**Background**

A group of public hospitals is tendering for a commercial floor cleaning robot. It will wet-clean corridors, waiting areas and shops while people walk about. Cleaning staff fill, empty and rinse it, and the hospitals' own workshops repair it.

**Goals**

- Scrub and dry a path at least 350 mm wide in one pass. Sweep at least 500 mm, reaching beyond the body on both sides.
- Carry 10 litres of clean water and take back 10 litres of dirty water.
- Work for 5 hours on a charge at a mean draw of 180 W, and recharge within 4 hours.
- Travel at 0.7 m/s or more. See feet and descending steps in time, and stop within 0.6 m on a wet floor (friction 0.3) at any water level.
- Climb a 1 in 12 ramp and stand on it without power, also when it is wet.
- Let one person wheel a dead machine away, pushing with up to 200 N at a height of 0.9 to 1.1 m.
- Allow filling, emptying and daily cleaning without tools. Wear parts may need hand tools.

**Constraints**

- At most 650 mm wide, 650 mm long and 800 mm high when working, and 55 kg without water.
- IP34 and IEC 63327. No single electrical fault may defeat the emergency stop.
- The charging dock is already chosen: two contacts 70 mm apart, 150 mm above the floor, giving 29.2 V and 12 A.
- 2,000 machines a year. This is a middle-priced product: tenders weigh price against running cost.
- The maker assembles in house and has machining, sheet metal, welding and electronics test. Regional suppliers offer mouldings, castings, forgings, extrusions, rubber, foam, wire and tube forms, circuit boards, plating and painting. Motors, sensors and hardware come from catalogues.

---

## What the floor and the ramp demand

I size the drive at the mass limit with both tanks full: 55 + 20 = 75 kg. A 1 in 12 ramp (4.8°) then needs 75 × 9.81 × 0.083 = 61 N. Rolling adds about 11 N and the scrubbing gear, with 52 N on the floor at friction 0.6, about 31 N, so 103 N in all. On 140 mm wheels that is 103 / 2 × 0.07 = 3.6 N m each.

Energy is 180 W × 5 h = 900 Wh. Friction of 0.3 is the harder limit: braking depends on the load on the braked wheels, not on motor torque.

## Where 10 litres, the battery and the scrubber go

| Choice | Taken | Alternative | Why it loses |
|---|---|---|---|
| Scrubber | One 56 mm roller, 440 long | Two discs of about 200 mm | Only about 204 mm lies between castor wheel and drive tyres, and the squeegee needs part of it |
| Ground contact | Two driven wheels, one castor | Two castors | Four contacts need suspension to keep the drive wheels loaded |
| Clean tank | High at the front, battery below | Battery high, tank below | 10 kg of water replaces a pack of about 8.6 kg, which lowers the centre of mass by only some 6 mm, and staff must stoop to the tank |
| Lidar | In a 36 mm slot above the skirt | Turret on top | It would scan above 700 mm and miss legs and low furniture |
| Frame | Sheet decks on posts | Moulded load-bearing body | Large structural tools for 2,000 a year, and poorer access |

The body is 503 mm square. The dirty tank stands in a well behind the battery and lifts out upward. The clean tank slides forward; battery and cleaning module slide out to the left.

## Wheels, brakes and handle

Each hub motor gives 5 N m continuously and 12 N m at peak, against 3.6 N m needed. At 109 rpm the robot runs at 0.8 m/s. A spring brake of 8 N m in each hub closes when drive power goes. Release levers under the rear of the skirt free a dead machine. Two anti-tip rollers stand 12 mm off the floor.

The castor's contact lies 306 mm ahead of the drive axle, to leave weight on the braked wheels. In reverse the castor swings round and its contact lies 66 mm ahead of the nearest post. About 310 N then bends the 78 mm of chassis between the boards' openings, less the post screw's 6.6 mm hole, with 20 N m, or 191 MPa, against a yield of 355.

The raised handle's grip is 1,001 mm high, 376 mm above its pivots. A 200 N push makes 75 N m. Two 5 mm lock pins at 12.5 mm radius share it: 3.0 kN each, or 153 MPa in shear. Each pin enters its die-cast knuckle by 5 mm, so the bearing pressure is about 120 MPa. One pin alone would see 240 MPa, above the casting's yield of about 160, so both must engage. As a pin goes home it pushes its orange button out, so a button that stays sunk shows the user a pin that has not engaged.

## Scrubbing, and getting the water back

The roller carries four strip brushes, 390 mm long, between foam pads. At 40 N on the floor and friction 0.6 it needs 40 × 0.6 × 0.028 = 0.67 N m; its geared motor gives 1 N m through a 1:1 belt, which leaves 0.33 N m for the wringer. A wringer turns litter and water into a tray behind the roller.

Two rubber blades, 438 mm long, follow. At 9 l/s the air rises through the squeegee's throat, about 337 mm², at 27 m/s. A 20 kPa fan draws it up a 30 mm hose into the dirty tank. A basket catches debris, a float closes the air outlet, and a pleated filter protects the fan.

Vacuum loads the dirty tank's 3 mm walls. Unpropped over 264 mm, a clamped strip sees 0.02 × 264² / 12 / 1.5 = 77 MPa, too much for polypropylene. Two loose baffles cut the span to about 100 mm and the stress to 11 MPa. They end 108 mm below the rim; above them the rim and the cover must hold the walls, which is to be tested.

A stepper with a Tr8 × 2 screw raises a bridge by 25 mm. The module hangs from it on springs that give by up to 9.5 mm, so the module itself rises by about 15 mm. The drive is rated here at 120 N, against less than 60 N of module. The screw holds itself, and springs let the module follow the floor.

## Pieces, materials and processes

| Pieces | Material | Process | What it asks of the shape |
|---|---|---|---|
| Chassis, battery and tank decks, brackets | S355, 2 to 3 mm | Laser cut, bent where needed, zinc plated | Flat patterns, few bends |
| Slot deck | 5052 aluminium, 2 mm | Laser cut, painted | Flat |
| Module rail and housing, battery rails, roller core | 6063-T6 | Extruded; all but the core drilled | One section over the length |
| Posts | 6063-T6 bar, 20 mm | Sawn, tapped | Two lengths |
| Skirt, shells, lid, top | ABS, 3 mm | Injection moulded | Draft, even walls, slides for side holes |
| Clean tank | PC-ABS | Moulded in parts, hot-plate welded | Flat weld rims |
| Dirty tank, basket, litter tray | PP | Injection moulded | Draft toward the opening |
| Battery tray and cover, board hoods | PC-ABS V0 | Injection moulded | Ribs and bosses moulded in |
| Squeegee carrier, brush hubs, roller plugs | PA6-GF30 | Injection moulded | Thin, ribbed walls |
| Squeegee blades | Natural rubber, 2 and 3 mm | Die cut | Flat strips |
| Handle; knuckles | 6063-T6 tube; A380 | Bent; die cast | Open bends; cored bores |

At 2,000 a year moulds pay for covers and tanks, while steel and aluminium sheet parts need no press tools of their own.

## Power and a stop that survives one fault

Eight lithium iron phosphate cells give 8 × 3.2 V × 36 Ah = 922 Wh. Two contactors in series feed the drive rail, and each coil is fed through its own contact of the stop button. Either one makes the rail dead and closes the brakes. The computer stays on.

Motors, fan, pump, contactors, cameras, lidar, screen and computer are bought. Four downward-looking sensors in the slot cover the floor ahead; six drop sensors back them up at a crawl.

## Cables and hoses

Cables pass the decks in grommets and climb behind the lidar's view. The power and controller boards drop out below on their trays, still plugged in, because their leads have service loops. The suction hose stretches with the lift. The 8 × 6 mm water hose bends in a loop.

## Building it and reaching inside

Wheels, posts and brush motors go on the chassis first, then rail, castor and lift. Hoods, driver, pump, fan and hoses follow, then the module, harness and boards. The skirt comes down with the slot deck. Battery deck, tank deck, shells, head and top close the stack; tanks and battery go in near the end.

Staff take out the tanks, basket and baffles by hand. The module leaves after the skirt's door is opened and a plunger is pulled, and two thumb screws free the roller's end. Blades need six screws, each side brush one.

## Check against the brief

- **Path:** widths met, 390 mm brushed and 438 mm squeegeed against 350, 580 mm swept against 500, which is 38 mm beyond the body on each side. Drying is to be tested.
- **Water:** dirty tank met, about 10.1 litres when the float shuts, though its level sensor already responds at about 9.7, so the computer must let the robot take up another 0.3 litres after that. Clean tank met, about 10.1 litres up to the foot of the filler, which reaches only 5.5 mm below the underside of the tank's top. At 8 mm it would shut in more air and leave 9.9 litres; the 2.5 mm between hold 0.07 m² × 2.5 mm = 0.18 litres. The outlet's bore begins 9 mm above the tank's floor, so 0.07 m² × 9 mm = 0.6 litres stay behind unless the valve gets an elbow that reaches down.
- **Run time:** met when new, 922 / 180 = 5.1 h, if the 180 W estimate holds. There is almost no reserve for ageing. To last 5 hours at 80% of its capacity the pack needs 900 / 0.8 / 25.6 = 44 Ah, and room for such cells has to be found.
- **Recharge:** 36 Ah / 12 A = 3 h plus the final taper, and cells of 44 Ah would take 3.7 h plus the taper; to be tested.
- **Speed:** met, 0.8 m/s against 0.7.
- **Stopping:** met by estimate. A castor close to the cleaning module, 236 mm ahead of the drive axle, would leave the drive wheels 31% of the weight with the clean tank full, and the stop would take 0.5 m. Standing 70 mm further forward, it leaves them (0.31 × 236 + 70) / (236 + 70) = 47%. Braking then grips 0.3 × 0.47 / (1 + 0.3 × 330 / 306) = 0.11 of the weight, which stops the robot in 0.8² / (2 × 9.81 × 0.11) = 0.3 m once the brakes bite; each 0.1 s of reaction adds 0.08 m. The price is a shorter lead for the drop sensors, 76 mm ahead of the castor's contact. Even without reaction time that is enough only from √(2 × 9.81 × 0.11 × 0.076) = 0.4 m/s, so the computer must hold the robot to a crawl if a floor sensor fails. The floor sensors should see up to 1.4 m ahead. The stop and the sensors are to be tested.
- **Ramp:** climbing torque met. On a wet ramp with the clean tank full, the tyres grip 0.3 × (0.47 + 0.083 × 330 / 306) = 0.17 of the weight: enough to climb with the module raised (0.10). Scrubbing needs 0.083 + 0.015 + 31 / 500 = 0.16 and grips only 0.3 × (0.47 + 0.083 × 330 / 306 − 0.05) = 0.15, as roller and blades take about 27 N off the drive wheels. The tyres would slip, and the roller's own water wets the ramp. So the computer, which has a tilt sensor, must stop on every ramp and raise the module before it drives on. Standing is met: nose-down on a wet ramp with the clean tank full it holds 0.3 × 0.47 / (1 + 0.3 × 330 / 306) = 0.11, or 6.1° against 4.8°. With the castor 70 mm further back it would hold only 3.7°. Stopping on the way down is harder: on a wet ramp only 0.107 − 0.083 = 0.024 of the weight is left to brake with, so from 0.8 m/s it would take 0.8² / (2 × 9.81 × 0.024) = 1.4 m. The computer must therefore slow the robot to 0.4 m/s before a ramp leads down, which gives 0.3 m once the brakes bite. Whether it sees the ramp in time is to be tested.
- **Wheeling away:** missed at the full push. The grip stands at 1,001 mm and a level floor needs only about 7 N. Against a threshold, though, 46 × 9.81 × 0.162 / 1.0 = 73 N already tips the machine forward, as its centre of mass lies only 162 mm behind the castor's contact, so support wheels must swing out at least 0.55 m ahead of the centre of mass whenever the brakes are released by hand, since at 200 × 1.0 / (41 × 9.81) = 0.50 m it only just balances. Room to stow them beside the bumper is still to be shown. If the lift is dead too, the module must first be drawn out.
- **Tool-free daily care, hand tools for wear parts:** met; tanks, basket, baffles, litter tray and module come out by hand, and hex keys free the blades and side brushes.
- **Size:** met, 580 × about 572 × 708 mm against 650 × 650 × 800. The bumper must keep within the 650 mm allowed.
- **Mass:** not shown yet. 41 kg is specified, but my sum of the assemblies is nearer 46 kg. That leaves 55 − 46 = 9 kg for the bumper, support wheels and larger cells, so it must be weighed with them on.
- **IP34 and IEC 63327:** to be tested. The skirt is rigid and has no contact bumper, so protection of people rests on sensors. A contact bumper across its front must open both stop channels. At most 650 − 503 = 147 mm of travel fits, less than the 0.3 m of a wet stop from 0.8 m/s, so the robot must also slow down near people; travel and speed have to be worked out.
- **Single-fault stop:** two channels provided; to be tested by fault injection.
- **Dock:** contact positions met, 70 mm apart and 150 mm high. Voltage met, as 29.2 / 8 = 3.65 V is a full charge for each cell.
- **Price:** not costed, and neither is the running cost; tenders need both.

The 12 mm under the anti-tip rollers also limits the thresholds it can cross. The rollers stand 76 mm behind the castor's contact and 230 mm ahead of the drive axle, so the crest of a 1 in 12 ramp takes up 0.083 × 76 × 230 / 306 = 4.7 mm. A gap of 5 mm would leave nothing for a threshold; 12 mm leaves 7. In reverse the castor's contact lies 52 mm further forward, the crest takes up 0.083 × 128 × 230 / 358 = 6.8 mm, and 5 mm is left.

The rollers stand 99 mm outside the line from castor to drive wheel, so the machine leans by atan(12 / 99) = 6.9° before one touches, or 11.7° when it stands across a ramp. With the clean tank full its centre of mass, 77 mm inside that line and 330 mm high, passes over it only at 13°. How the machine settles after a hard knock is to be tested.

## Open points

The model below still lacks the support wheels and the bumper, without which it can't be released.

design.py (build123d, millimetres) builds the pieces and their assembly, and ends with product, the parts list, where each made piece names the folder of its shop programs. Its other words: bodies: what moves as one, the first standing still; joins: how the copies of a body hold; joints: a tree, each at 0 in the pose drawn; stops: copies that meet at the end of a range; couples: gears, screws, belts and cables; followers: pushed along until they touch; rolls: how it runs on the floor; springs: their two ends; cables: drawn only; order: each copy with the way it comes from, and how far; show: about six seconds of the product at work; along: threaded on before the wire is fixed; slings: cloth or cord fast to two bodies; limbs: a latch, tab or flap that bends as part of its piece; carries: the load of its use; yearly: how many are made in a year; spec: the ratings, loads, sizes and flows of such a product; drives: what moves each axis; unit: two parts of one bought reducer or screw. Part 1 of 5:

FILE: design.py
"""Compact autonomous floor scrubber. It drives toward -y."""
import math
from functools import cache

from build123d import *


UP, DOWN, LEFT, RIGHT, FRONT, BACK = (0, 0, 1), (0, 0, -1), (-1, 0, 0), (1, 0, 0), (0, -1, 0), (0, 1, 0)
SIDES = (-1, 1)
WALL, RIB, SEAM = 3, 1.8, 0.6
CLEAR = {3: 3.4, 4: 4.5, 5: 5.5, 6: 6.6, 8: 9}  # clearance holes by thread
SHOULDERS = {6: (5, 9.5), 8: (6, 11), 10: (8, 13)}  # ISO 7379: thread and its length, by shoulder
CLINCH = {3: 4.2, 4: 5.4, 6: 8.7}  # holes of the self-clinching standoffs and nuts
LOOSE = 5.5  # for M4 screws that stand far apart in a moulding
PILOT, BOSS = 2.8, 7.5  # for 3.5 tapping screws
INSERT_D, INSERT_L, INSERT_BOSS = 5, 6, 10  # M4 heat-set inserts

# Skirt and its door
CORNER = 86  # all corners above the skirt turn about (+-CORNER, +-CORNER)
SKIRT_Z0, SKIRT_Z1 = 55, 236
SKIRT_ROWS = [(SKIRT_Z0, 251.5, 90), (190, 249.1, 87.6)]  # height, half width, corner radius
SHOULDER_ROWS = [SKIRT_ROWS[1], (198, 248.9, 89.5), (207, 248.5, 100), (216, 247.9, 117), (226, 247.1, 138), (SKIRT_Z1, 246, 160)]
LEDGE_HALF, LEDGE_LUG = 218, (3, 4)
SKIRT_SCREWS = [(s * a, t * b) for a, b in ((225, 60), (80, 225)) for s in SIDES for t in SIDES]
DOOR_Y0, DOOR_Y1, DOOR_Z1 = -155, 95, 188
DOOR_PIVOT, DOOR_PIN_L, DOOR_MAGNET = (-240, -130), 30, (86, 120)
MAGNET_D, MAGNET_H, STRIKE = 10, 1.5, (34, 20, 1)

# Lidar slot
SLOT_DECK_Z, SLOT_HALF, SLOT_NOSE, SLOT_WING = 234, 235, (32, -158), -85
LIDAR_AT = (0, -190)
SLOT_SCREWS = [(s * x, y) for x, y in ((60, -138), (226, -20), (45, 226)) for s in SIDES]

# Tapered shell
SHELL_Z0, SHELL_Z1, SHELL_HALF0, SHELL_HALF1, FLANGE_HALF = 272, 503, 243, 200, 184
LEAN = (SHELL_HALF0 - SHELL_HALF1) / (SHELL_Z1 - SHELL_Z0)
SEAM_Y0, SEAM_Y1 = 11, 7  # at the bottom and the top
EDGE_STEP = (46, 4)  # the lower edge rises beside the seam: up to this y, and by so much
HATCH_Y0, HATCH_Z1, HATCH_GRIP_Z = -126, 482, 373
HATCH_MAGNETS = [(-15, 473), (-70, 473)]
FOOT_MAGNETS, HATCH_FOOT = [(-232.5, y) for y in (-70, -45, -20)], (-226, 3)  # they pull on the steel deck; inner edge and thickness of the foot
SONAR_Z, SONAR_ANGLES, SONAR_FACE, SONAR_HOLE = 312, (6.5, 62), 30, 20  # angles round the front corners
DOCK_EYE_Z = 345
NOTCH_Z0, NOTCH_Z1, NOTCH_Y, NOTCH_WIDE, NOTCH_NARROW, NOTCH_TILT = 441, 457, -202, 92, 59, 30
SLIT_W, SLIT_H = 80, 7
POCKET_Z, POCKET_R, POCKET_ANGLES = 441, 115.4, (3, 50)
SCREW_HALF = 191  # the line of the screws round the tank deck
TRAY_SCREWS = [(s * x, y) for x, y in ((SCREW_HALF, -50), (60, -SCREW_HALF)) for s in SIDES]
HEAD_SCREWS = [(s * x, y) for x, y in ((SCREW_HALF, 86), (60, SCREW_HALF)) for s in SIDES]

# Head: black tray, clean tank in front, white shell behind
TRAY_HALF, HEAD_Z0, HEAD_Z1, HEAD_HALF0, HEAD_HALF1 = 199, 515, 666, 200.5, 204
HEAD_GAP = 0.8  # the seam under the top frame
TANK_BACK0, TANK_BACK1 = 4.6, 6.2
TANK_RIM_Z = HEAD_Z1 - 4.2
TANK_RAMP = (5, 1.5)  # length and depth of the lead-in on the tank's top
GRIP_Z, GRIP_W, GRIP_H, GRIP_BEZEL = 631, 101, 33, 2.8
GRIP_ROOM, GRIP_DEEP = (55, -30.5, 23), 19  # half width, floor and roof of the room for the fingers
RUNNER_X, FILLER_AT, FILLER_D = 70, (-110, -90), 50
TANK_GATE = (-RUNNER_X, -95)
VALVE_X, VALVE_Z, FEED_Y = 155, 530, 26
VALVE_SEAL, VALVE_NUT_H = (1.5, 1.25), 4  # the seal, free and squeezed, lies between the valve's flange and the tank's outer face
VENT_Y, VENT_Z, VENT_H = (33, 72), (644, 652), 2.4
LATCH_Y, LATCH_Z, LATCH_H, BUTTON_Y, BUTTON_D = (24, 68), 558, 24, 56, 22
LATCH_X, LATCH_TRAVEL, LATCH_STEMS, PEG_Y = -189, 5, [(34, LATCH_Z - 20), (60, LATCH_Z + 20)], 15
HOOK_X, HOOK_Y, HOOK_H = (-197.5, -195, -191.3), (18, 21.5), 28  # on the back of the clean tank: its stem and lip

# Top
RING_Z0, TOP_Z, TOP_HALF, LID_HALF, LID_Y0 = 674, 693, 190, 178, -60
RING_LIP, RING_Z1 = TOP_HALF + SEAM, TOP_Z - 0.5
SCREEN_Y, SCREEN_W, SCREEN_H, STOP_AT = -121, 160, 90, (132, -135)
SCREEN_Z, SCREEN_T, SCREEN_SEAL, SCREEN_RIBS = TOP_Z - WALL - 1, 9, 1.5, (76, 39)  # its face; the gasket, free; half length and offset of the ribs under it
LID_AXIS, HINGE_X, LID_RESTS, LID_SWEEP = (-45, 686), 110, (160, 76), 1  # the well's front wall stands LID_SWEEP clear of the opening, for the lid's edge to swing down
NOSE_SCREWS, TAIL_SCREWS = ([(s * x, y) for x, y in row for s in SIDES] for row in (((95, -176), (170, -80)), ((172.5, 136.5), (70, 186.2))))
TOP_BOLTS = [(s * 160, y) for s in SIDES for y in (36, 116)]
TOP_WAY, NOSE_SUNK = (189, 66), 3.2  # harness slot; depth of the screw heads over the tank
HINGE_FEET = [(s * HINGE_X + d, LID_AXIS[0] + 2) for s in SIDES for d in (-6, 6)]
HINGE_FLAGS = [(s * HINGE_X + d, LID_AXIS[0] + 17) for s in SIDES for d in (-12, 12)]

# Handle
BRACKET_X, BRACKET_T = 175, 2.5
PIVOT_Y, PIVOT_Z, PIVOT_X, HANDLE_X, HANDLE_D, HANDLE_WALL = 136, 625, 202, 219, 22, 2
HANDLE_KNEE, HANDLE_SLOPE, HANDLE_RUN, HANDLE_R, HANDLE_SWING = -66, 37, 236, 104, 135
BARREL_D, BARREL_HALF, SOCKET_D, SOCKET_FROM, SOCKET_TO, CAP_D = 40, 16.5, 29, 26, 62, 28
PIVOT_D, PIVOT_CIRCLE, PIN_R, PIN_D, PIN_L, PIN_SUNK, TUBE_PIN = 33, 10.5, 12.5, 5, 16, 10.5, 44  # each pivot has a stop pin and a sprung lock pin
SOCKET_BORE, SOCKET_DEEP, SOCKET_MOUTH, SPRING_PIN, TUBE_HOLE = 22.225, 38, 24, 4, 4.1
PIVOT_L, KNUCKLE_FLOOR, LINING_T, DISCS, DISC_T = 16, -7.2, 0.5, 3, 0.8  # three disc springs press with 560 N, so that 1.8 N m a side carry the unlocked handle
LOCK_BITE, LOCK_SPRING_L = PIN_L - PIN_SUNK - LINING_T, PIVOT_X - BRACKET_X - PIN_SUNK
LOCK_TRAVEL, CAP_PROUD, BEZEL_D, BEZEL_H = LOCK_BITE + 0.3, 4, 33, 5  # the orange caps are the locks' buttons
BEZEL_RIBS, BEZEL_RIB_D, BEZEL_CRUSH = 12, 1, 0.18  # crush ribs, and how far they stand over the knuckle's seat

# Side brushes
BRUSH_X, BRUSH_Y, BRUSH_R, TUFTS, TUFT_D = 180, -210, 110, 20, 3
TUFT_SLOPE, TUFT_LIE = 34, 27  # in the hub and at the tip: the floor bends each straight tuft up by 7
TUFT_ROOT, TUFT_KNEE, TUFT_BOW = 16, 56, 450  # along the tuft from the brush's axis; radius of its bend
TUFT_TIP = (BRUSH_R - TUFT_KNEE * math.cos(math.radians(TUFT_SLOPE))) / math.cos(math.radians(TUFT_LIE))
TUFT_APEX = TUFT_KNEE * math.sin(math.radians(TUFT_SLOPE)) + TUFT_TIP * math.sin(math.radians(TUFT_LIE)) + TUFT_D / 2 * math.cos(math.radians(TUFT_LIE))
BRUSH_MOTOR_HOLES = [(15.5 * math.cos(math.radians(a)), 15.5 * math.sin(math.radians(a)) - 7) for a in (30, 150, 270)]

# Frame and running gear
CHASSIS_Z0, CHASSIS_Z1, CHASSIS_HALF, CHASSIS_LIP = 100, 103, 245, 128
BATTERY_DECK_Z, TANK_DECK_Z0, TANK_DECK_Z1 = 274, 497.5, 500
POST, POST_TAP, LOW_POSTS = 20, 19, [(s * x, y) for x, y in ((140, -80), (152, 78)) for s in SIDES] + [(0, -136)]  # the fifth stands behind the castor's plate
HEAD_POSTS, FRONT_POSTS = [(s * 158, y) for s in SIDES for y in (52, 100)], [(s * 125, -146) for s in SIDES]
WHEEL_D, WHEEL_W, WHEEL_X, AXLE_Y, AXLE_D, AXLE_FLATS, TYRE = 140, 40, 177, 156, 15, 13, 14
CLAMP_X, CLAMP_L, CLAMP_BOLTS = 152, 40, [(a, b) for a in (-11, 11) for b in (-15, 15)]
RELEASE_L, RELEASE_DROP, RELEASE_SWING = 88, 14, 22  # the brakes' release levers end under the rear of the skirt
CASTOR_Y, CASTOR_D, CASTOR_W, CASTOR_TRAIL, CASTOR_H = -176, 63, 25, 26, 80  # far forward, to leave weight on the braked wheels
CASTOR_PLATE, CASTOR_BOLTS = 60, [(s * 24, CASTOR_Y + t * 24) for s in SIDES for t in SIDES]
GUARD_X, GUARD_Y, GUARD_D, GUARD_Z, GUARD_FOOT = 156, -74, 40, 32, (22, 11)  # anti-tip rollers, 12 off the floor
DROP_SENSORS, DROP_HOLES = [(s * x, y) for x, y in ((58, -226), (222, -60), (150, 222)) for s in SIDES], 14  # ahead of the castor, ahead of and behind each wheel
SWITCH_AT, CONTACT_X, CONTACT_Z = (-232, -95, 124), 35, 150

# Cleaning module and its lift
ROLLER_Y, ROLLER_D, ROLLER_X0, ROLLER_L, CORE_D, CORE_WALL, PLUG_D, PLUG_L = -12, 56, -215, 440, 32, 1.7, 43, 25
CORE_L, CORE_R = ROLLER_L - 2 * PLUG_L, CORE_D / 2 - CORE_WALL
ROWS, PAD_ANGLE, CHANNEL = 4, 45, (10.8, 14.6, 5.2, 3)  # strip brushes between foam pads; the floor, lips, width and mouth of a brush's channel
ROLLER_Z, MODULE_X0, MODULE_X1, PLATE_T = ROLLER_D / 2, ROLLER_X0 - 1, ROLLER_X0 + ROLLER_L + 1, 4
MODULE_Z, RAIL_Z0, RAIL_Z1, RAIL_PAD_Z = 63, 64.5, 67.5, 70.5
MODULE_PORTS = [(-38, 55.5), (59, 13), (44.5, 56.5)]  # screw ports
MODULE_FLANGE, MODULE_BACK, PLATE_Z0 = 80, 83.5, 7.5
WRINGER_AT, WRINGER_SLOPE, WRINGER_BITE = 55, 30, 1  # degrees round the roller and from the roof
PARTITION_Y, SHELF, KEEPER = 59, (53, 19), (56, 31, 37)  # the litter tray lies on the shelf, and its back wall runs behind the keeper
LITTER_X0, LITTER_Y0, LITTER_Z0, LITTER_Z1, LITTER_WALL = -198, 19, 6, 30, 2
RAMP_TIP, RAMP_SLOPE, LIP_TIP, DRAINS = (11.5, 7.2), 56, (3, 2.2), range(-140, 151, 20)  # the ramp runs 3 clear of the bristles
TAB_Y, TAB_W, TAB_L, TAB_BARB, TAB_BEND = 37, 18, 45, 2, 7  # the litter tray's latch and handle
NOZZLE_Y0, NOZZLE_Y1, NOZZLE_Z0, NOZZLE_Z1, NOZZLE_WALL = 65.5, 79.5, 13, 28, 1.8  # the squeegee's carrier
FLAP_T, STRIP_T, BLADE_GRIP, BLADE_R = 2, 2, 17, 8  # the blades are free below BLADE_GRIP
NOZZLE_Y, FLAP_TAB, FLAP_Y1 = (NOZZLE_Y0 + NOZZLE_Y1) / 2, (6, 3), 96
NOZZLE_X0, NOZZLE_X1, NOZZLE_X = MODULE_X0 + FLAP_T, MODULE_X1 - FLAP_T, (MODULE_X0 + MODULE_X1) / 2
FRONT_BLADE, REAR_BLADE = (NOZZLE_Y0 - 2, 2, 40), (NOZZLE_Y1, 3, 50)  # front face, thickness, and the degrees by which the floor folds it back
NOTCHES, NOTCH_DEEP = [(NOZZLE_X + s * x, wide) for x, wide in ((70, 8), (135, 3), (200, 20)) for s in SIDES], 11  # in the front blade
BLADE_SCREWS = [(NOZZLE_X + 84 * (k - 2.5), (BLADE_GRIP + NOZZLE_Z1) / 2) for k in range(6)]
THROAT_L, COLLAR_H, BOOT_WALL, BOOT_D, BOOT_SQUEEZE, BOOT_GRIP = 34, 6, 2.3, 22, 0.4, 1  # the way up from the squeegee; the collar stretches the boot by 6%
RAIL_MOUTHS, MOUTH_D, HORN_L = [(-46.85, 61.65), (MODULE_FLANGE - 1.15, 61.65)], 8, 10  # lead-ins of the rail and the module
GALLERY_Y, GALLERY_Z, DRIPS, SPRAY_X = -4, 69.2, [-187.5 + 55 * k for k in range(8)], 105
HUB_SCREW_Z = 79
SUCTION_Y, PORT_D, SPIGOT_D, SPIGOT_L, SPIGOT_EARS = 61, 24, 30, 28, 25
SPIGOT_GRIP = (1.1, 0.6)  # by so much a port spigot stretches the bore of a hose's cuff, at its root and at its tip
MODULE_LOCK, PLUNGER_HOLES, MODULE_SOCKET_X = (-195, 33), 15, -104  # the pin runs ahead of the suction port
BELT_PITCH, BELT_TEETH, PULLEY_TEETH = 3, 75, 30  # HTD 3M
MOTOR_Z = ROLLER_Z + BELT_PITCH * (BELT_TEETH - PULLEY_TEETH) / 2
MOTOR_CIRCLE, SLEEVE_CIRCLE, SLEEVE_D, SLEEVE_L = 17.5, 15, 36, 22
COVER_EARS = [(ROLLER_Y - 26.5, 84), (ROLLER_Y + 26.5, 72)]
LIFT, LIFT_Y, ROD_X, ROD_D, ROD_Z1, BUSH_HOLES = 25, -24, 62, 12, 166, 11.3
SPRING_SEAT = (25, 8.4, 1.5)  # the washers on which the lift's springs stand
SPRING_Z0, SPRING_L, PRESS_Z0, PRESS_L, LATCH_SPRING_L = 183, 21.5, ROD_Z1 + SPRING_SEAT[2], 12.5, 22.5  # as fitted
BRIDGE_Z, STOP_SLEEVE_L, PRESS_SLEEVE_L, LIFT_TOP_Z, LIFT_WEB_Y, LIMIT_X = 180, 12, 8, 225, -50, 14
FLOAT_DOWN, FLOAT_UP = round(SPRING_L - STOP_SLEEVE_L, 1), round(PRESS_L - PRESS_SLEEVE_L, 1)
PULLEY_FLAT, SPINDLE_FLAT = 3.5, (-27, -18.5)  # under the set screws
ROD_TAP, PIVOT_TAP, CONTACT_HEAD, CONTACT_STUD = 15, 18, (22, 2.5), 17
LIFT_FEET = [(s * 15, -68) for s in SIDES]

# Dirty water
BIN_X, BIN_Y0, BIN_Y1, BIN_R, BIN_Z0, BIN_Z1, BIN_DRAFT, BIN_RIM = 135, 18, 166, 50, 277.5, 673, 0.75, 6
INLET_AT, FAN_AT, PIPE_D, PIPE_Z0, PIPE_Z1 = (0, 52), (70, 116), 32, 280.5, 635
FILTER_D, FILTER_L, FILTER_FLANGE, PLEATS, WELL_D, WELL_H = 54, 88, (66, 4), 40, 62, 100  # the air filter stands in a dry well in the tank's underside
AIR_PIPE_Z0, FAN_EAR_ANGLES = PIPE_Z0 + WELL_H, (90, 195, 320)
FAN_EARS = [(FAN_AT[0] + 74 * math.cos(math.radians(a)), FAN_AT[1] + 74 * math.sin(math.radians(a))) for a in FAN_EAR_ANGLES]
FAN_Z0, FAN_Z1, FAN_RING, FAN_GAP, FLOAT_PIVOT, FLOAT_OPEN = 112, 182, 12, 9, (-26, 1.5), 30
FLOAT_BELL = 25  # its depth: the water reaches the level sensor before the float shuts the air pipe
FAN_LEADS, FAN_WIRE_Z = [(-2.2, 4), (2.8, 2.5)], CHASSIS_Z1 + 4
BAFFLE_X, BAFFLE_T, BAFFLE_Z1, TIE_H = 30, 4, 565, 80
BAIL_X, BAIL_AXIS, BAIL_D, BAIL_REACH, BAIL_R = 143.4, ((BIN_Y0 + BIN_Y1) / 2, 680), 8, 100, 30
BAIL_FLAT, BAIL_EYE, BAIL_HOLE, EAR_T, EAR_HALF = 24, 7.5, 8.2, 5, 16
BAIL_SLEEVE, EAR_X = (8, 9.5), BIN_X + BIN_RIM - EAR_T  # the sleeve runs through bail and ear, and the screw tightens on its end
COVER_Z1, COVER_SPIGOT, COVER_BAND = BIN_Z1 + WALL, 6, (BIN_Z1 - 9, 6, 4)

# Battery
PACK_X0, PACK_X1, PACK_Y, PACK_W, PACK_Z0, PACK_Z1 = -182, 124, -56.5, 113, 278, 456
CELL, CELLS, CELL_PITCH, CELL_POLES = (33, 100, 140), 8, 34, 34
CELL_FROM, CELL_MAT, CELL_PAD, END_PLATE, STRAP_Z = 28, (3, 2), 1.5, (94, 130, 3), (310, 380)  # the mat free and squeezed
BMS, BMS_PEGS, LINK_L = (150, 44, 12), 60, 30
VENT_WAY, CARRIER_T = (46, 8), 2  # the duct over the cells' burst vents, under the management board
PACK_NOSE, NOSE_TAPER, CONNECTOR = PACK_X1 + 16, (30, 8), (17, 26)  # half width and height of the connector
CONNECTOR_PINS = [(6, 12, [(-7, 17), (7, 17)]), (5, 16, [(-11.5, 6), (11.5, 6)]), (1.5, 8, [(y, 23) for y in (-6, -2, 2, 6)])]  # power, guide and signal pins
PACK_LOCK, LOCK_Z, RAIL_X0, RAIL_X1, RAIL_SCREWS = (-200, -92), PACK_Z0 + INSERT_L, -215, 115, (-130, 0, 130)

# Electrics
BOARD, BOARD_HOLES, BOARD_Z = (110, 80, 1.6), [(s * 50, t * 35) for s in SIDES for t in SIDES], 109
BOARD_BAY, BOARD_TRAY, BOARD_TRAY_HOLES = (57, 42), (59, 56), (40, 49)  # half sizes
HOOD, HOOD_WALL, HOOD_Z1, HOOD_BRIM, HOOD_EARS, HOOD_SEAL = (58.5, 43.5), 2, 170, 4.5, (20, 60.5), (2, 1.4)  # the gasket free and squeezed
GLAND_Y, GLAND_W, GLAND_LIP, LEAD_WEB, LOOP_Y = 20, 14, (2, 3), 1.5, -36  # every plug passes the gland's window; the service loops reach to LOOP_Y
STOP_PLUG, CHARGER_PLUG = (9, 8, 32), (14, 10, 40)  # in-line plugs
POWER_AT, CONTROLLER_AT, DRIVER_AT, COMPUTER_AT, PUMP_AT = (-96, -144), (96, -144), (-58, 152), (0, 197), (VALVE_X + 10, -5)
DRIVER_HOLES, COMPUTER_HOLES, PUMP_HOLES = (32, 66), (78, 22), (30, 25)  # half pitches
COMPUTER, CONTACTOR, CONTACTORS, CONTACTOR_HOLES, CONTACTOR_POLES = (140, 60, 40), (32, 44, 40), [(203, 6), (203, 78)], (0, 28), 12
CAMERA_AT, CAMERA_TILT, CAMERA_BACK, CAMERA_FEET = (0, -198, 450.5), 6, 26, [(s * 30, -160) for s in SIDES]  # they look down, under the folded handle
FLOOR_SENSOR_R, FLOOR_SENSOR_ANGLES, FLOOR_SENSOR_TILT, FLOOR_SENSOR_EARS = 136, (0, 42), 32, [(-17, 6), (17, 6)]  # they look down out of the slot
LIDAR_HOLES, STEPPER_HOLES, NUT_CIRCLE, CAMERA_X = 20, 15.5, 8, (-17, 23)  # NEMA 17: holes 31 apart
LIMIT_Z = (BRIDGE_Z + 1.5, BRIDGE_Z + 1.5 + LIFT)
FUSE_AT = (12, 30)
# Plugs, in the order in which their leads lie in the gland: place on the board, then the diameter and the number of their leads
POWER_PLUGS = {"switch": (2, -32, 4, 1), "precharge": (7, 4.5, 3, 1), "battery": (34, 30, 7, 1), "charger": (30, -32, 4, 2), "controller": (-46, -2, 5, 1), "fan": (-44, 15, 4, 1), "computer": (-34, -32, 4, 1), "contactor": (-34, 30, 4, 2)}
CONTROLLER_PLUGS = {"lift": (6, 33, 4, 1), "stop": (2, 18.7, 3, 1), "drop": (2, -33, 2.5, 6), "fan": (21, 33, 2.5, 1), "left brush": (24, -33, 2, 2), "contactors": (33, -0.5, 3, 3), "pump": (36, 33, 3.5, 1),
                    "right brush": (38, -33, 2, 2), "computer": (-48, 0, 3, 1), "supply": (-34, 33, 5, 1), "wheels": (-36, -33, 3, 1), "limits": (-20, -33, 2.5, 2), "roller": (-13, 33, 4, 1)}
AERIALS = [(-135, -120), (0, -183)]
SPEAKER_AT, WHEEL_WAY, DECK_WAYS, RISER = (54, 640), (116, 190), [(196, -58), (168, 152)], (158, 76)
STRAINER_Z = 420  # in reach through the dirty tank's well
WHEEL_WAY_D, DECK_WAY_D, RISER_SLOT, LEVEL_SENSOR = 20, 35, (14, 24), (24, 8, 70)


def rect(u0, u1, v0, v1, r=0):
    return [(u0, v0, r), (u1, v0, r), (u1, v1, r), (u0, v1, r)]


def square(half, r=None):
    """The body's plan: a square whose corners turn about CORNER."""
    return rect(-half, half, -half, half, half - CORNER if r is None else r)


def corners(points):
    """Each corner (u, v, radius) with its radius and the directions that lead into and out of it."""
    spots = [Vector(*p[:2]) for p in points]
    for k, p in enumerate(points):
        yield spots[k], p[2] if len(p) > 2 else 0, (spots[k] - spots[k - 1]).normalized(), (spots[(k + 1) % len(spots)] - spots[k]).normalized()


def shrunk(points, by):
    """The outline moved inward by a distance."""
    hand = math.copysign(1, sum(a[0] * b[1] - a[1] * b[0] for a, b in zip(points, points[1:] + points[:1])))
    moved = [(p + Vector(-a.Y - b.Y, a.X + b.X) * (hand * by / (1 + a.dot(b))), r and r - by * math.copysign(1, hand * a.cross(b).Z)) for p, r, a, b in corners(points)]
    return [(p.X, p.Y, max(r, 0)) for p, r in moved]


def outline(points, w, axis="z"):
    """A closed wire of lines and corner arcs across an axis: (x, y) across z, (y, z) across x, (x, z) across y."""
    lay = lambda p: Vector({"z": (p.X, p.Y, w), "x": (w, p.X, p.Y), "y": (p.X, w, p.Y)}[axis])
    arcs, edges = [], []
    for p, r, a, b in corners(points):
        turn = math.acos(max(-1, min(1, a.dot(b)))) / 2
        arcs.append((p - a * r * math.tan(turn), p + (b - a).normalized() * r * (1 / math.cos(turn) - 1) if r else None, p + b * r * math.tan(turn)))
    for (start, middle, end), following in zip(arcs, arcs[1:] + arcs[:1]):
        if middle is not None:
            edges.append(Edge.make_three_point_arc(lay(start), lay(middle), lay(end)))
        if (following[0] - end).length > 1e-6:
            edges.append(Edge.make_line(lay(end), lay(following[0])))
    return Wire(edges)


def prism(points, w0, w1, axis="z", draft=0):
    """An outline extruded from w0 to w1; with draft it narrows on the way."""
    if draft:
        return Solid.make_loft([outline(points, w0, axis), outline(shrunk(points, abs(w1 - w0) * math.tan(math.radians(draft))), w1, axis)], ruled=True)
    return Solid.extrude(Face(outline(points, w0, axis)), Vector({"x": RIGHT, "y": BACK, "z": UP}[axis]) * (w1 - w0))


def block(x0, x1, y0, y1, z0, z1, r=0, draft=0):
    return prism(rect(x0, x1, y0, y1, r), z0, z1, draft=draft)


def hull(*rows, smooth=False):
    """A loft through plans (height, half width[, corner radius])."""
    return Solid.make_loft([outline(square(*row[1:]), row[0]) for row in rows], ruled=not smooth)


def rod(at, way, d, length, draft=0):
    plane = Plane(at, z_dir=way)
    return Solid.make_cone(d / 2, d / 2 - length * math.tan(math.radians(draft)), length, plane) if draft else Solid.make_cylinder(d / 2, length, plane)


def turned(profile):
    """A profile (radius, z[, corner radius]) revolved about z."""
    return Solid.revolve(Face(outline(profile, 0, "y")), 360, Axis.Z)


def rim(profile):
    """A profile (half width, z[, corner radius]) run round the body's plan."""
    face = Face(outline(profile, CORNER, "y"))
    quarter = [Solid.extrude(face, (0, -2 * CORNER, 0)), Solid.revolve(face, 90, Axis((CORNER, CORNER, 0), UP))]
    return [Rot(0, 0, 90 * k) * part for k in range(4) for part in quarter]


def folded(line, t):
    """The section of sheet t thick that lies left of a line of corners, bent at an inside radius of t."""
    near, far = [], []
    for k, (p, _, a, b) in enumerate(corners(line)):
        a, b = (b, b) if k == 0 else (a, a) if k == len(line) - 1 else (a, b)
        q, turn = p + Vector(-a.Y - b.Y, a.X + b.X) * (t / (1 + a.dot(b))), a.cross(b).Z
        near.append((p.X, p.Y, 2 * t if turn > 1e-6 else t if turn < -1e-6 else 0))
        far.append((q.X, q.Y, t if turn > 1e-6 else 2 * t if turn < -1e-6 else 0))
    return near + far[::-1]


def cut(*solids):
    add(list(solids), mode=Mode.SUBTRACT)


def keep(solid):
    add(solid, mode=Mode.INTERSECT)


def slot(at, wide, long):
    """The outline of a slot that lies along y."""
    return rect(at[0] - wide / 2, at[0] + wide / 2, at[1] - long / 2, at[1] + long / 2, wide / 2)


def holes(spots, way, d, depth, draft=0):
    cut(*[rod(at, way, d, depth, draft) for at in spots])


def sinks(spots, way, d, depth):
    """Clearance holes with countersinks for ISO 10642 screws."""
    holes(spots, way, CLEAR[d], depth)
    holes(spots, way, 2.24 * d, 0.6 * d, 45)


def bosses(spots, way, d, height, draft=1):
    add([rod(at, way, d, height, draft) for at in spots])


def level(spots, z):
    return [(*p, z) for p in spots]


def across(spots, x):
    return [(x, *p) for p in spots]


def around(centre, radius, angles):
    return [(centre[0] + radius * math.cos(math.radians(a)), centre[1] + radius * math.sin(math.radians(a))) for a in angles]


def grid(centre, a, b):
    """Two or four spots at +-a and +-b from a centre."""
    return [(centre[0] + u, centre[1] + v) for u in sorted({-a, a}) for v in sorted({-b, b})]


def on(at, way=UP, x=None):
    """The place of a piece whose z points that way."""
    return Location(Plane(at, x_dir=x or (BACK if abs(Vector(way).normalized().X) > 0.9 else Vector(RIGHT) - Vector(way) * Vector(way).X), z_dir=way))


def skirt_half(z):
    (z0, a, _), (z1, b, _) = SKIRT_ROWS
    return a + (b - a) * (z - z0) / (z1 - z0)


def shell_half(z):
    return SHELL_HALF0 - LEAN * (z - SHELL_Z0)


def head_half(z):
    return HEAD_HALF0 + (HEAD_HALF1 - HEAD_HALF0) * (z - HEAD_Z0) / (HEAD_Z1 - HEAD_Z0)


def tank_back(z):
    return TANK_BACK0 + (TANK_BACK1 - TANK_BACK0) * (z - HEAD_Z0) / (HEAD_Z1 - HEAD_Z0)


def inside_left(half, y, z):
    """A place on the inner face of the left wall, with z pointing into the robot."""
    lean = half(z) - half(z + 1)
    return on((WALL - half(z), y, z), Vector(1, 0, -lean).normalized())


def corner_way(side, angle):
    return Vector(side * math.sin(math.radians(angle)), -math.cos(math.radians(angle)))


def sonar_place(side, angle):
    out = corner_way(side, angle)
    return on(Vector(side * CORNER, -CORNER, SONAR_Z) + out * (shell_half(SONAR_Z) - CORNER), (out + Vector(0, 0, LEAN)).normalized())


def floor_sensor_place(side, angle):
    return Pos(Vector(side * CORNER, -CORNER, BATTERY_DECK_Z) + corner_way(side, angle) * FLOOR_SENSOR_R) * Rot(0, 0, side * angle)


SONARS = [sonar_place(s, a) for s in SIDES for a in SONAR_ANGLES]
REAR_SONARS = [Rot(0, 0, 180) * sonar_place(s, SONAR_ANGLES[0]) for s in SIDES]
DOCK_EYE = on((0, shell_half(DOCK_EYE_Z), DOCK_EYE_Z), Vector(0, 1, LEAN).normalized())
FLOOR_SENSORS = [floor_sensor_place(s, a) for s in SIDES for a in FLOOR_SENSOR_ANGLES]
CAMERA_WAY = Vector(0, -math.cos(math.radians(CAMERA_TILT)), -math.sin(math.radians(CAMERA_TILT)))
CAMERA = on(CAMERA_AT, CAMERA_WAY)
SLIT_WAY = Vector(0, -math.cos(math.radians(NOTCH_TILT)), math.sin(math.radians(NOTCH_TILT)))
SLIT = on((0, NOTCH_Y - (NOTCH_Z1 - NOTCH_Z0) / 2 * math.tan(math.radians(NOTCH_TILT)), (NOTCH_Z0 + NOTCH_Z1) / 2), SLIT_WAY)

# Hole patterns
DISC_Z = KNUCKLE_FLOOR + 3  # over the bush's flange and the washer
DISC_H = (PIVOT_X + PIVOT_L - HANDLE_X - DISC_Z) / DISCS
PIVOT_TAPS, LOCK_HOLES, STOP_AT_PIVOT, LOCK_AT_PIVOT = around((0, 0), PIVOT_CIRCLE, (60, 180, 300)), around((0, 0), PIN_R, (-HANDLE_SWING / 2, HANDLE_SWING / 2)), (-PIN_R, 0), (PIN_R, 0)
NUT_SCREWS = around((0, 0), NUT_CIRCLE, (45, 135, 225, 315))
MOTOR_SCREWS, SLEEVE_SCREWS = around((ROLLER_Y, MOTOR_Z), MOTOR_CIRCLE, (45, 135, 225, 315)), around((ROLLER_Y, ROLLER_Z), SLEEVE_CIRCLE, (90, 210, 330))
MODULE_SOCKET_SCREWS, PACK_SOCKET_SCREWS, PACK_PLUG_SCREWS = grid((MODULE_SOCKET_X, LIFT_Y + 1), 0, 6), grid((PACK_NOSE - 11, PACK_Y), 5.5, 0), grid((PACK_NOSE + 14, PACK_Y), 0, 9)
CAMERA_SCREWS = [p for x in CAMERA_X for p in grid((x, 0), 8, 0)]
RAIL_X, RAIL_SCREW_Y = (RAIL_X0 + RAIL_X1) / 2, 68.5
RAIL_LOCKS = grid((0, PACK_Y - PACK_LOCK[1]), RAIL_X - PACK_LOCK[0], 0)
RAIL_NUTS = [(RAIL_X + x, PACK_Y + s * RAIL_SCREW_Y) for s in SIDES for x in RAIL_SCREWS]
PIPE_FEET = [(*INLET_AT, PIPE_Z0), (*FAN_AT, AIR_PIPE_Z0)]
PORT_SCREWS = grid(INLET_AT, SPIGOT_EARS, 0) + grid(FAN_AT, SPIGOT_EARS, 0)
FLOOR_SENSOR_NUTS = [tuple((place * Pos(p)).position)[:2] for place in FLOOR_SENSORS for p in FLOOR_SENSOR_EARS]
BATTERY_DECK_NUTS = RAIL_NUTS + grid(COMPUTER_AT, *COMPUTER_HOLES) + FLOOR_SENSOR_NUTS + [p for at in CONTACTORS for p in grid(at, *CONTACTOR_HOLES)]
CELL_X = [PACK_X0 + CELL_FROM + CELL_PITCH * k for k in range(CELLS)]
PACK_MIDDLE = ((CELL_X[0] + CELL_X[-1]) / 2, PACK_Y)
STACK_HALF = (CELLS * CELL_PITCH + CELL_PITCH - CELL[0]) / 2 + END_PLATE[2]  # over the end plates
PACK_EARS, PACK_LOCK_SCREWS = [(PACK_X0 - 6.5, PACK_Y), *grid((PACK_X1 + 6.5, PACK_Y), 0, 38)], grid(PACK_LOCK, 0, PLUNGER_HOLES)
SPIGOT_SCREWS, MODULE_LOCK_SCREWS = grid((0, SUCTION_Y), SPIGOT_EARS, 0), grid(MODULE_LOCK, PLUNGER_HOLES, 0)
CELL_Z = PACK_Z0 + WALL + CELL_MAT[1]
CELL_TOP = CELL_Z + CELL[2]
BMS_Z = CELL_TOP + VENT_WAY[1] + CARRIER_T
BMS_TOP = BMS_Z + BMS[2]
BRUSH_MOTORS = [on((s * BRUSH_X, BRUSH_Y, CHASSIS_Z1), DOWN) for s in SIDES]
BRUSH_SCREWS = [tuple((place * Pos(p)).position)[:2] for place in BRUSH_MOTORS for p in BRUSH_MOTOR_HOLES]
AXLE_BOLTS = [(s * CLAMP_X + x, AXLE_Y + y) for s in SIDES for x, y in CLAMP_BOLTS]
BUSH_SCREWS = [p for s in SIDES for p in grid((s * ROD_X, LIFT_Y), BUSH_HOLES, BUSH_HOLES)]
STANDOFFS = [(x + u, y + v) for x, y in (POWER_AT, CONTROLLER_AT) for u, v in BOARD_HOLES]
DROP_SCREWS = [p for at in DROP_SENSORS for p in grid(at, DROP_HOLES, 0)]
UNIT_SCREWS = grid(DRIVER_AT, *DRIVER_HOLES) + grid(PUMP_AT, *PUMP_HOLES)
SLOT_GATES = [(s * (SLOT_HALF - WALL - 0.6), 0) for s in SIDES] + [(0, SLOT_HALF - WALL - 0.6), (0, SLOT_NOSE[1] + WALL + 0.6)]
BOARD_TRAY_SCREWS = grid(POWER_AT, *BOARD_TRAY_HOLES) + grid(CONTROLLER_AT, *BOARD_TRAY_HOLES)
GUARD_SCREWS = [p for s in SIDES for p in grid((s * (GUARD_X + GUARD_FOOT[0]), GUARD_Y), 0, GUARD_FOOT[1])]
HOOD_SCREWS = grid(POWER_AT, *HOOD_EARS) + grid(CONTROLLER_AT, *HOOD_EARS)
CHASSIS_TAPS = {3: DROP_SCREWS, 4: BUSH_SCREWS + LIFT_FEET + FAN_EARS + UNIT_SCREWS + BOARD_TRAY_SCREWS + GUARD_SCREWS + HOOD_SCREWS}
CHASSIS_CLINCHED = {CLINCH[6]: AXLE_BOLTS + CASTOR_BOLTS}
CHASSIS_HOLES = [(CLEAR[3], BRUSH_SCREWS), (5.1, [DOOR_PIVOT]), (CLEAR[6], LOW_POSTS), (12.3, grid((0, BRUSH_Y), BRUSH_X, 0)), (14, grid((0, LIFT_Y), ROD_X, 0)),
                 (43, [(0, SUCTION_Y)]), (20, [(SPRAY_X, GALLERY_Y)]), (WHEEL_WAY_D, grid((0, WHEEL_WAY[1]), WHEEL_WAY[0], 0)), (8, DROP_SENSORS), (12, around(FAN_AT, 49, [45 * k + 22.5 for k in range(8)]))]


# ---- Covers

@cache
def skirt_body(inset):
    """The skirt's outer body, or the room that lies inset behind it."""
    lower = [(SKIRT_Z0 - inset, skirt_half(SKIRT_Z0 - inset) - inset, SKIRT_ROWS[0][2] - inset * 0.98), (SKIRT_ROWS[1][0], SKIRT_ROWS[1][1] - inset, SKIRT_ROWS[1][2] - inset)]
    upper = [(z - inset * k / 3, half - inset, r - inset * (1 + k * k / 10)) for k, (z, half, r) in enumerate(SHOULDER_ROWS)]
    return hull(*lower).fuse(hull(*upper, smooth=True))


def door_outline(gap=0):
    draft = (DOOR_Z1 - 50) * math.tan(math.radians(1))
    return [(DOOR_Y0 + 2.4 * gap, 50), (DOOR_Y1 - gap, 50), (DOOR_Y1 - gap - draft, DOOR_Z1 - gap, 12), (DOOR_Y0 + 2.4 * gap + draft, DOOR_Z1 - gap, 12)]


def make_skirt(drilled=True):
    with BuildPart() as skirt:
        add(skirt_body(0))
        room = skirt_body(WALL)
        cut(room.fillet(WALL / 2, room.faces().sort_by(Axis.Z)[-1].edges()))
        cut(hull((SLOT_DECK_Z, 243.2), (SKIRT_Z1 + 1, 243.3)))  # seat of the slot deck
        cut(hull((225, LEDGE_HALF), (SKIRT_Z1, LEDGE_HALF)))
        add([Rot(0, 0, 90 * k) * block(LEDGE_HALF, LEDGE_HALF + LEDGE_LUG[0], -LEDGE_LUG[1] / 2, LEDGE_LUG[1] / 2, SLOT_DECK_Z, SKIRT_Z1) for k in range(4)])  # locate the slot deck
        bosses(level(SKIRT_SCREWS, SLOT_DECK_Z - 1), DOWN, BOSS, 11)
        holes(level(SKIRT_SCREWS, SLOT_DECK_Z), DOWN, PILOT, 9.5)
        holes(level(SLOT_SCREWS, SLOT_DECK_Z), DOWN, 8, WALL)
        cut(prism(door_outline(), -260, -235, "x"))
        if drilled:
            holes([(s * CONTACT_X, 240, CONTACT_Z) for s in SIDES], BACK, CLEAR[6], 15)  # charging contacts
    return skirt.part


def make_skirt_door(drilled=True):
    x, y = DOOR_PIVOT
    with BuildPart() as door:
        add(hull(*SKIRT_ROWS))
        cut(skirt_body(WALL))
        keep(prism(door_outline(SEAM), -260, -235, "x"))
        ribs = [rect(-110, 70, z, z + RIB) for z in (152, 174)] + [rect(v, v + RIB, 153, 175) for v in range(-105, 70, 34)]
        add([prism(rib, -247.5, -242, "x", 1) for rib in ribs])
        for z in (CHASSIS_Z1 + 1.8, CHASSIS_Z1 + DOOR_PIN_L - 1.8):  # hinge lugs
            add(prism(rect(y - 6.5, y + 9, z - 1.5, z + 1.5), -248.5, x + 6.5, "x", 0.6))
        if drilled:
            holes([(x, y, CHASSIS_Z1)], UP, 6.2, DOOR_PIN_L)
        cut(inside_left(skirt_half, *DOOR_MAGNET) * rod((0, 0, 1), DOWN, MAGNET_D + 0.1, MAGNET_H + 1))
    return door.part


def slot_outline():
    (x, y), r = SLOT_NOSE, SLOT_HALF - CORNER
    return [(-x, y, 20), (x, y, 20), (SLOT_HALF, SLOT_WING, 12), (SLOT_HALF, SLOT_HALF, r), (-SLOT_HALF, SLOT_HALF, r), (-SLOT_HALF, SLOT_WING, 12)]


def make_slot_wall():
    with BuildPart() as wall:  # its V leaves the lidar a fan of 220 degrees
        add(prism(slot_outline(), SKIRT_Z1, SHELL_Z0, draft=-1))
        cut(prism(shrunk(slot_outline(), WALL + 0.6), SKIRT_Z1, SHELL_Z0, draft=-2))
        for x, y in SLOT_SCREWS:  # bosses on webs
            way = Vector(x, 0) if abs(x) > 200 else Vector(0, y)
            add(on((x, y, SKIRT_Z1), UP, way) * block(0, 8, -RIB / 2, RIB / 2, 0, 9, draft=1))
        bosses(level(SLOT_SCREWS, SKIRT_Z1), UP, BOSS, 11)
        holes(level(SLOT_SCREWS, SKIRT_Z1), UP, PILOT + 0.1, 11, 0.5)
    return wall.part


def notch(inset):
    """The camera's notch in the front shell: a sloping floor between two flanks."""
    flare = (NOTCH_WIDE - NOTCH_NARROW) / (shell_half(NOTCH_Z0) + NOTCH_Y)
    plan = [(-NOTCH_NARROW, NOTCH_Y), (-NOTCH_NARROW - 20 * flare, NOTCH_Y - 20), (NOTCH_NARROW + 20 * flare, NOTCH_Y - 20), (NOTCH_NARROW, NOTCH_Y)]
    plan = shrunk(plan, (NOTCH_Z1 - 420) * math.tan(math.radians(1)) - inset)
    return prism(plan, 420, SHELL_Z1 + 5, draft=-1) - SLIT * block(-200, 200, -100, 100, -inset - 60, -inset)


def pocket(side, inset):
    """A lifting pocket in a rear corner."""
    def sector(z, r, spread):
        a, b = POCKET_ANGLES[0] - spread, POCKET_ANGLES[1] + spread
        inner, outer = ([Vector(side * x, y, z) for x, y in around((CORNER, CORNER), radius, (a, (a + b) / 2, b))] for radius in (r, 150))
        return Wire([Edge.make_three_point_arc(*inner), Edge.make_line(inner[2], outer[2]), Edge.make_three_point_arc(*outer[::-1]), Edge.make_line(outer[0], inner[0])])
    return Solid.make_loft([sector(POCKET_Z - inset, POCKET_R - inset, inset / 2), sector(SHELL_Z1 + 5, POCKET_R - inset - 1.2, inset / 2 + 0.7)], ruled=True)


@cache
def shell_body(inset):
    body = hull(*[(z, shell_half(z) - inset) for z in (SHELL_Z0 - inset, SHELL_Z1 - inset)])
    return body.cut(notch(inset), *[pocket(s, inset) for s in SIDES])


def ahead_of_seam(gap):
    slope = (SEAM_Y0 - SEAM_Y1) / (SHELL_Z1 - SHELL_Z0)
    return prism([(-300, SHELL_Z0 - 20), (SEAM_Y0 - gap + 20 * slope, SHELL_Z0 - 20), (SEAM_Y1 - gap - 20 * slope, SHELL_Z1 + 20), (-300, SHELL_Z1 + 20)], -300, 300, "x")


def hatch_opening(gap=0):
    return prism([(HATCH_Y0 + gap, 260), (30, 260), (30, HATCH_Z1 - gap), (HATCH_Y0 + gap + 4, HATCH_Z1 - gap, 10)], -260, -170, "x")


def slit(reach):
    """The cameras' slit, from a reach in front of it."""
    (_, y, z), half = SLIT.position, SLIT_H / 2 * -SLIT_WAY.Y
    plan = shrunk(rect(-SLIT_W / 2, SLIT_W / 2, z - half, z + half, half), -reach * math.tan(math.radians(1)))
    return prism(plan, y - reach, y + 2 * WALL, "y", 1)


def shell_blank():
    add(shell_body(0))
    cut(shell_body(WALL))
    cut(hull((TANK_DECK_Z0, FLANGE_HALF), (SHELL_Z1, FLANGE_HALF)))  # leaves the top flange
    holes(level(TRAY_SCREWS + HEAD_SCREWS, SHELL_Z1), DOWN, 5, WALL)


def make_front_shell(drilled=True):
    with BuildPart() as shell:
        shell_blank()
        keep(ahead_of_seam(SEAM / 2))
        cut(hatch_opening())
        cut(slit(12))
        if drilled:
            cut(*[place * rod((0, 0, 2), DOWN, SONAR_HOLE, 8) for place in SONARS])
    return shell.part


def make_rear_shell(drilled=True):
    with BuildPart() as shell:
        shell_blank()
        cut(ahead_of_seam(-SEAM / 2))
        cut(block(-300, 300, 0, EDGE_STEP[0], SHELL_Z0, SHELL_Z0 + EDGE_STEP[1], draft=5))
        if drilled:
            cut(*[place * rod((0, 0, 2), DOWN, SONAR_HOLE, 8) for place in (*REAR_SONARS, DOCK_EYE)])
    return shell.part


def make_side_hatch():
    with BuildPart() as hatch:
        add(hull(*[(z, shell_half(z)) for z in (BATTERY_DECK_Z, SHELL_Z1)]))
        cut(hull(*[(z, shell_half(z) - WALL) for z in (SHELL_Z0 - 1, SHELL_Z1 + 1)]))
        keep(hatch_opening(SEAM))
        keep(ahead_of_seam(SEAM / 2))
        cut(prism(rect(4, 20, HATCH_GRIP_Z - 18, HATCH_GRIP_Z + 18, 3), -240, -210, "x"))  # finger notch
        (edge, thick), r = HATCH_FOOT, MAGNET_D / 2 + 0.05
        add(prism(rect(-80, -10, BATTERY_DECK_Z, BATTERY_DECK_Z + thick), -241, edge, "x", 0.6))  # its foot rests on the deck
        cut(*[prism([(x - r, y - r, r), (edge, y - r - 0.1), (edge, y + r + 0.1), (x - r, y + r, r - 0.1)], BATTERY_DECK_Z, BATTERY_DECK_Z + MAGNET_H) for x, y in FOOT_MAGNETS])
        cut(*[inside_left(shell_half, y, z) * rod((0, 0, -MAGNET_H), UP, MAGNET_D + 0.1, MAGNET_H + 1, -12) for y, z in HATCH_MAGNETS])
    return hatch.part


def make_strike_plate():
    with BuildPart() as plate:
        with BuildSketch():
            RectangleRounded(*STRIKE[:2], 3)
        extrude(amount=STRIKE[2])
    return plate.part


def make_camera_window():
    with BuildPart() as window:
        with BuildSketch():
            RectangleRounded(SLIT_W + 12, SLIT_H + 6, 3)
        extrude(amount=2)
    return window.part

def make_tank_tray():
    under = HEAD_Z0 - WALL
    with BuildPart() as tray:
        add(hull((SHELL_Z1, TRAY_HALF + 0.2), (HEAD_Z0, TRAY_HALF)))
        cut(hull((SHELL_Z1, TRAY_HALF - 2.2), (under, TRAY_HALF - 2.4)))
        add([block(s * RUNNER_X - 7, s * RUNNER_X + 7, -TRAY_HALF + 1, 6.5, under, under - 3, draft=1) for s in SIDES])
        cut(*[block(s * RUNNER_X - 4, s * RUNNER_X + 4, -210, 4, HEAD_Z0, under) for s in SIDES])  # grooves for the tank's runners
        bosses(level(TRAY_SCREWS + HEAD_SCREWS, under), DOWN, 9.4, under - SHELL_Z1)
        bosses([(x, y, under) for x in (-120, -30, 30, 120) for y in (-110, -20)], DOWN, 4, under - TANK_DECK_Z1)  # feet under the full tank
        well = [(-180, 8), (-140, 8), (-140, 18), (140, 18), (140, 40), (180, 40), (180, 180, 94), (-180, 180, 94)]
        cut(prism(well, under, HEAD_Z0))  # room for the dirty tank and the brackets
        sinks(level(TRAY_SCREWS, HEAD_Z0), DOWN, 4, 12)
        holes(level(TRAY_SCREWS + HEAD_SCREWS, HEAD_Z0), DOWN, LOOSE, 12)
        holes([(VALVE_X, FEED_Y, HEAD_Z0)], DOWN, 15, WALL)
        holes(level(grid((VALVE_X, FEED_Y - 6), 11, 0), HEAD_Z0), DOWN, CLEAR[3], WALL)
    return tray.part


def head_body(inset, z1=HEAD_Z1):
    return hull(*[(z, head_half(z) - inset) for z in (HEAD_Z0 + inset, z1)])


def ahead_of_head(gap):
    return prism([(-300, 500), (tank_back(500) + gap, 500), (tank_back(700) + gap, 700), (-300, 700)], -300, 300, "x")


def latch_pad(by):
    (y0, y1), z0, z1 = LATCH_Y, LATCH_Z - LATCH_H / 2, LATCH_Z + LATCH_H / 2
    return shrunk([(y0, z0, 4), (y1, z0, LATCH_H / 2), (y1, z1, LATCH_H / 2), (y0, z1, 4)], by)


def make_head_shell():
    with BuildPart() as head:
        add(head_body(0, HEAD_Z1 - HEAD_GAP))
        for s in SIDES:
            bosses([(s * 170, PIVOT_Y, PIVOT_Z)], (s, 0, 0), BARREL_D + 1.2, PIVOT_X - 170)
            holes([(s * PIVOT_X, PIVOT_Y, PIVOT_Z)], (-s, 0, 0), PIVOT_D + 1.4, 40, 0.6)
            cut(*[prism(rect(*VENT_Y, z - VENT_H / 2, z + VENT_H / 2, VENT_H / 2), s * 195, s * 210, "x") for z in VENT_Z])
        cut(head_body(WALL, HEAD_Z1 + 1))
        cut(hull((HEAD_Z0, FLANGE_HALF), (HEAD_Z0 + WALL, FLANGE_HALF)))  # leaves the foot flange
        cut(ahead_of_head(SEAM))
        cut(prism(latch_pad(0), -210, -195, "x"))
        holes(level(HEAD_SCREWS, HEAD_Z0), UP, LOOSE, WALL)
    return head.part


def tank_outline(z, inset=0):
    half, back = head_half(z), tank_back(z)
    return shrunk([(-half, -half, half - CORNER), (half, -half, half - CORNER), (half, back, 4), (-half, back, 4)], inset)


def tank_body(inset, z0, z1):
    return Solid.make_loft([outline(tank_outline(z, inset), z) for z in (z0, z1)], ruled=True)


def grip_outline(by=0):
    return shrunk(rect(-GRIP_W / 2, GRIP_W / 2, GRIP_Z - GRIP_H / 2, GRIP_Z + GRIP_H / 2, GRIP_H / 2), by)


def grip_hole(side):
    wall = tank_back(GRIP_Z) if side > 0 else -head_half(GRIP_Z)
    return prism(grip_outline(GRIP_BEZEL + 0.1), wall - 4 * side, wall + 45 * side, "y", -1)


def grip_places():
    """The inner faces of the tank's front and back walls at the grips, with z pointing into the tank."""
    return [on((0, WALL - head_half(GRIP_Z), GRIP_Z), Vector(0, 1, head_half(1) - head_half(0)).normalized(), LEFT),
            on((0, tank_back(GRIP_Z) - WALL, GRIP_Z), Vector(0, -1, tank_back(1) - tank_back(0)).normalized(), RIGHT)]


def make_clean_tank():
    face = -head_half(GRIP_Z)
    with BuildPart() as tank:
        add(tank_body(0, HEAD_Z0, TANK_RIM_Z))
        fillet(tank.edges().group_by(Axis.Z)[0], 2)
        room = tank_body(WALL, HEAD_Z0 + WALL, HEAD_Z1)
        cut(room.fillet(0.8, room.edges().group_by(Axis.Z)[0]))
        (outer, stem, lip), (catch, end), root = HOOK_X, HOOK_Y, TANK_BACK0 - 1
        hook = prism([(outer, root), (stem, root), (stem, catch, 0.5), (lip, catch, 0.5), (lip, end, 1), (outer, end, 1.5)], LATCH_Z + HOOK_H / 2, LATCH_Z - HOOK_H / 2, draft=0.55)
        add(hook & prism(rect(-210, -180, LATCH_Z - HOOK_H, LATCH_Z + HOOK_H / 2), root, end + 1, "y", 1))  # the latch's peg catches behind it
        add([block(s * RUNNER_X + d - 0.9, s * RUNNER_X + d + 0.9, -185, 0, HEAD_Z0 + 1, HEAD_Z0 - 2.5, draft=1) for s in SIDES for d in (-2.8, 2.8)])  # runners
        bosses([(*TANK_GATE, HEAD_Z0 + 1)], DOWN, 6, 3.5)  # gate pad between them
        add(prism(grip_outline(), face + 1, face - 1.2, "y", 3))
        cut(grip_hole(-1))
        fillet(tank.edges().group_by(Axis.Y)[0], 0.7)
        cut(grip_hole(1))  # second grip, to carry it by
        holes([(VALVE_X, -2, VALVE_Z)], BACK, 12.2, 10)  # outlet valve
    return tank.part


def make_clean_tank_top():
    z, back, (long, deep) = TANK_RIM_Z, tank_back(TANK_RIM_Z), TANK_RAMP
    with BuildPart() as top:
        add(prism(tank_outline(z), z, z + WALL))
        cut(prism([(back - long, z + WALL), (back, z + WALL), (back, z + WALL - deep)], -TOP_HALF, TOP_HALF, "x"))  # lifts the top frame's nose as the tank slides in
        add(prism(tank_outline(z, WALL + 0.3), z, z - 3))  # spigot that locates it for welding
        cut(prism(tank_outline(z, WALL + 2.1), z, z - 3))
        bosses([(*FILLER_AT, z)], DOWN, FILLER_D + 26, 5.5, 2)  # filler well, shallow because its foot shuts in the air above it
        holes([(*FILLER_AT, z + WALL)], DOWN, FILLER_D + 20, 6, 2)
        holes([(*FILLER_AT, z)], DOWN, FILLER_D, 10)
    return top.part


def make_tank_grip():
    half, floor, roof = GRIP_ROOM
    room = rect(-half, half, floor, roof, 16)
    with BuildPart() as grip:  # welded behind the tank's wall, which stands as a lip above and below the fingers
        add(prism(shrunk(room, -2.5), 0, GRIP_DEEP + 2.5, draft=1))
        fillet(grip.edges().group_by(Axis.Z)[-1], 7.5)
        add(prism(shrunk(room, -4.2), 0, 2.5))
        hollow = prism(room, 0, GRIP_DEEP, draft=1)
        cut(hollow.fillet(5, hollow.edges().group_by(Axis.Z)[-1]))
    return grip.part


def make_top_frame():
    floor = HEAD_Z1 + WALL
    with BuildPart() as frame:
        add(hull((HEAD_Z1, HEAD_HALF1), (RING_Z0, HEAD_HALF1 + 0.15)))
        cut(hull((floor, HEAD_HALF1 - WALL), (RING_Z0, HEAD_HALF1 - WALL + 0.15)))
        cut(prism(bin_outline(-1), HEAD_Z1, floor))  # the dirty tank lifts out here
        bosses(level(grid((0, LID_RESTS[1]), LID_RESTS[0], 0), floor), UP, 4.4, TOP_Z - WALL - floor)  # the lid rests on these
        add([block(x - RIB / 2, x + RIB / 2, -30, 6, floor, BAIL_AXIS[1] - BAIL_D / 2, draft=1) for x in (-150, -60, 0, 60, 150)])  # ribs, on which the bail lies
        add([block(x - RIB / 2, x + RIB / 2, LID_AXIS[0] - 2.5, 6, floor, floor + 6, draft=1) for s in SIDES for x in (s * HINGE_X - 13, s * HINGE_X + 13)])
        half, offset = SCREEN_RIBS
        for s in SIDES:  # the screen lies on these, and the cover's screws squeeze its gasket
            y = SCREEN_Y + s * offset
            add(block(-half, half, y - RIB / 2, y + RIB / 2, floor, SCREEN_Z - SCREEN_T, draft=0.6))
            add([block(x - RIB / 2, x + RIB / 2, y, y - s * 14, floor, SCREEN_Z - SCREEN_T, draft=0.6) for x in range(-72, 73, 36)])
        bosses(level(NOSE_SCREWS, floor), UP, 12, WALL)
        holes(level(NOSE_SCREWS + TAIL_SCREWS, HEAD_Z1), UP, 3.9, 2 * WALL)
        holes(level(NOSE_SCREWS, HEAD_Z1), UP, 7.4, NOSE_SUNK, 1)
        holes(level(TOP_BOLTS, HEAD_Z1), UP, CLEAR[4], WALL)
        sinks(level(HINGE_FEET, HEAD_Z1), UP, 3, WALL)
        cut(prism(slot(TOP_WAY, 10, 26), HEAD_Z1, floor))
    return frame.part


def make_light_ring():
    a, b, top = HEAD_HALF1 + 0.15, RING_LIP, RING_Z1
    with BuildPart() as ring:
        add(rim([(a, RING_Z0), (a - 0.6, top, 12), (b, top), (b, top - WALL), (a - 0.5 - WALL, top - WALL, 9), (a - WALL, RING_Z0)]))
    return ring.part


def lid_outline(by=0):
    r = LID_HALF - CORNER
    return shrunk([(-LID_HALF, LID_Y0, 4), (LID_HALF, LID_Y0, 4), (LID_HALF, LID_HALF, r), (-LID_HALF, LID_HALF, r)], by)
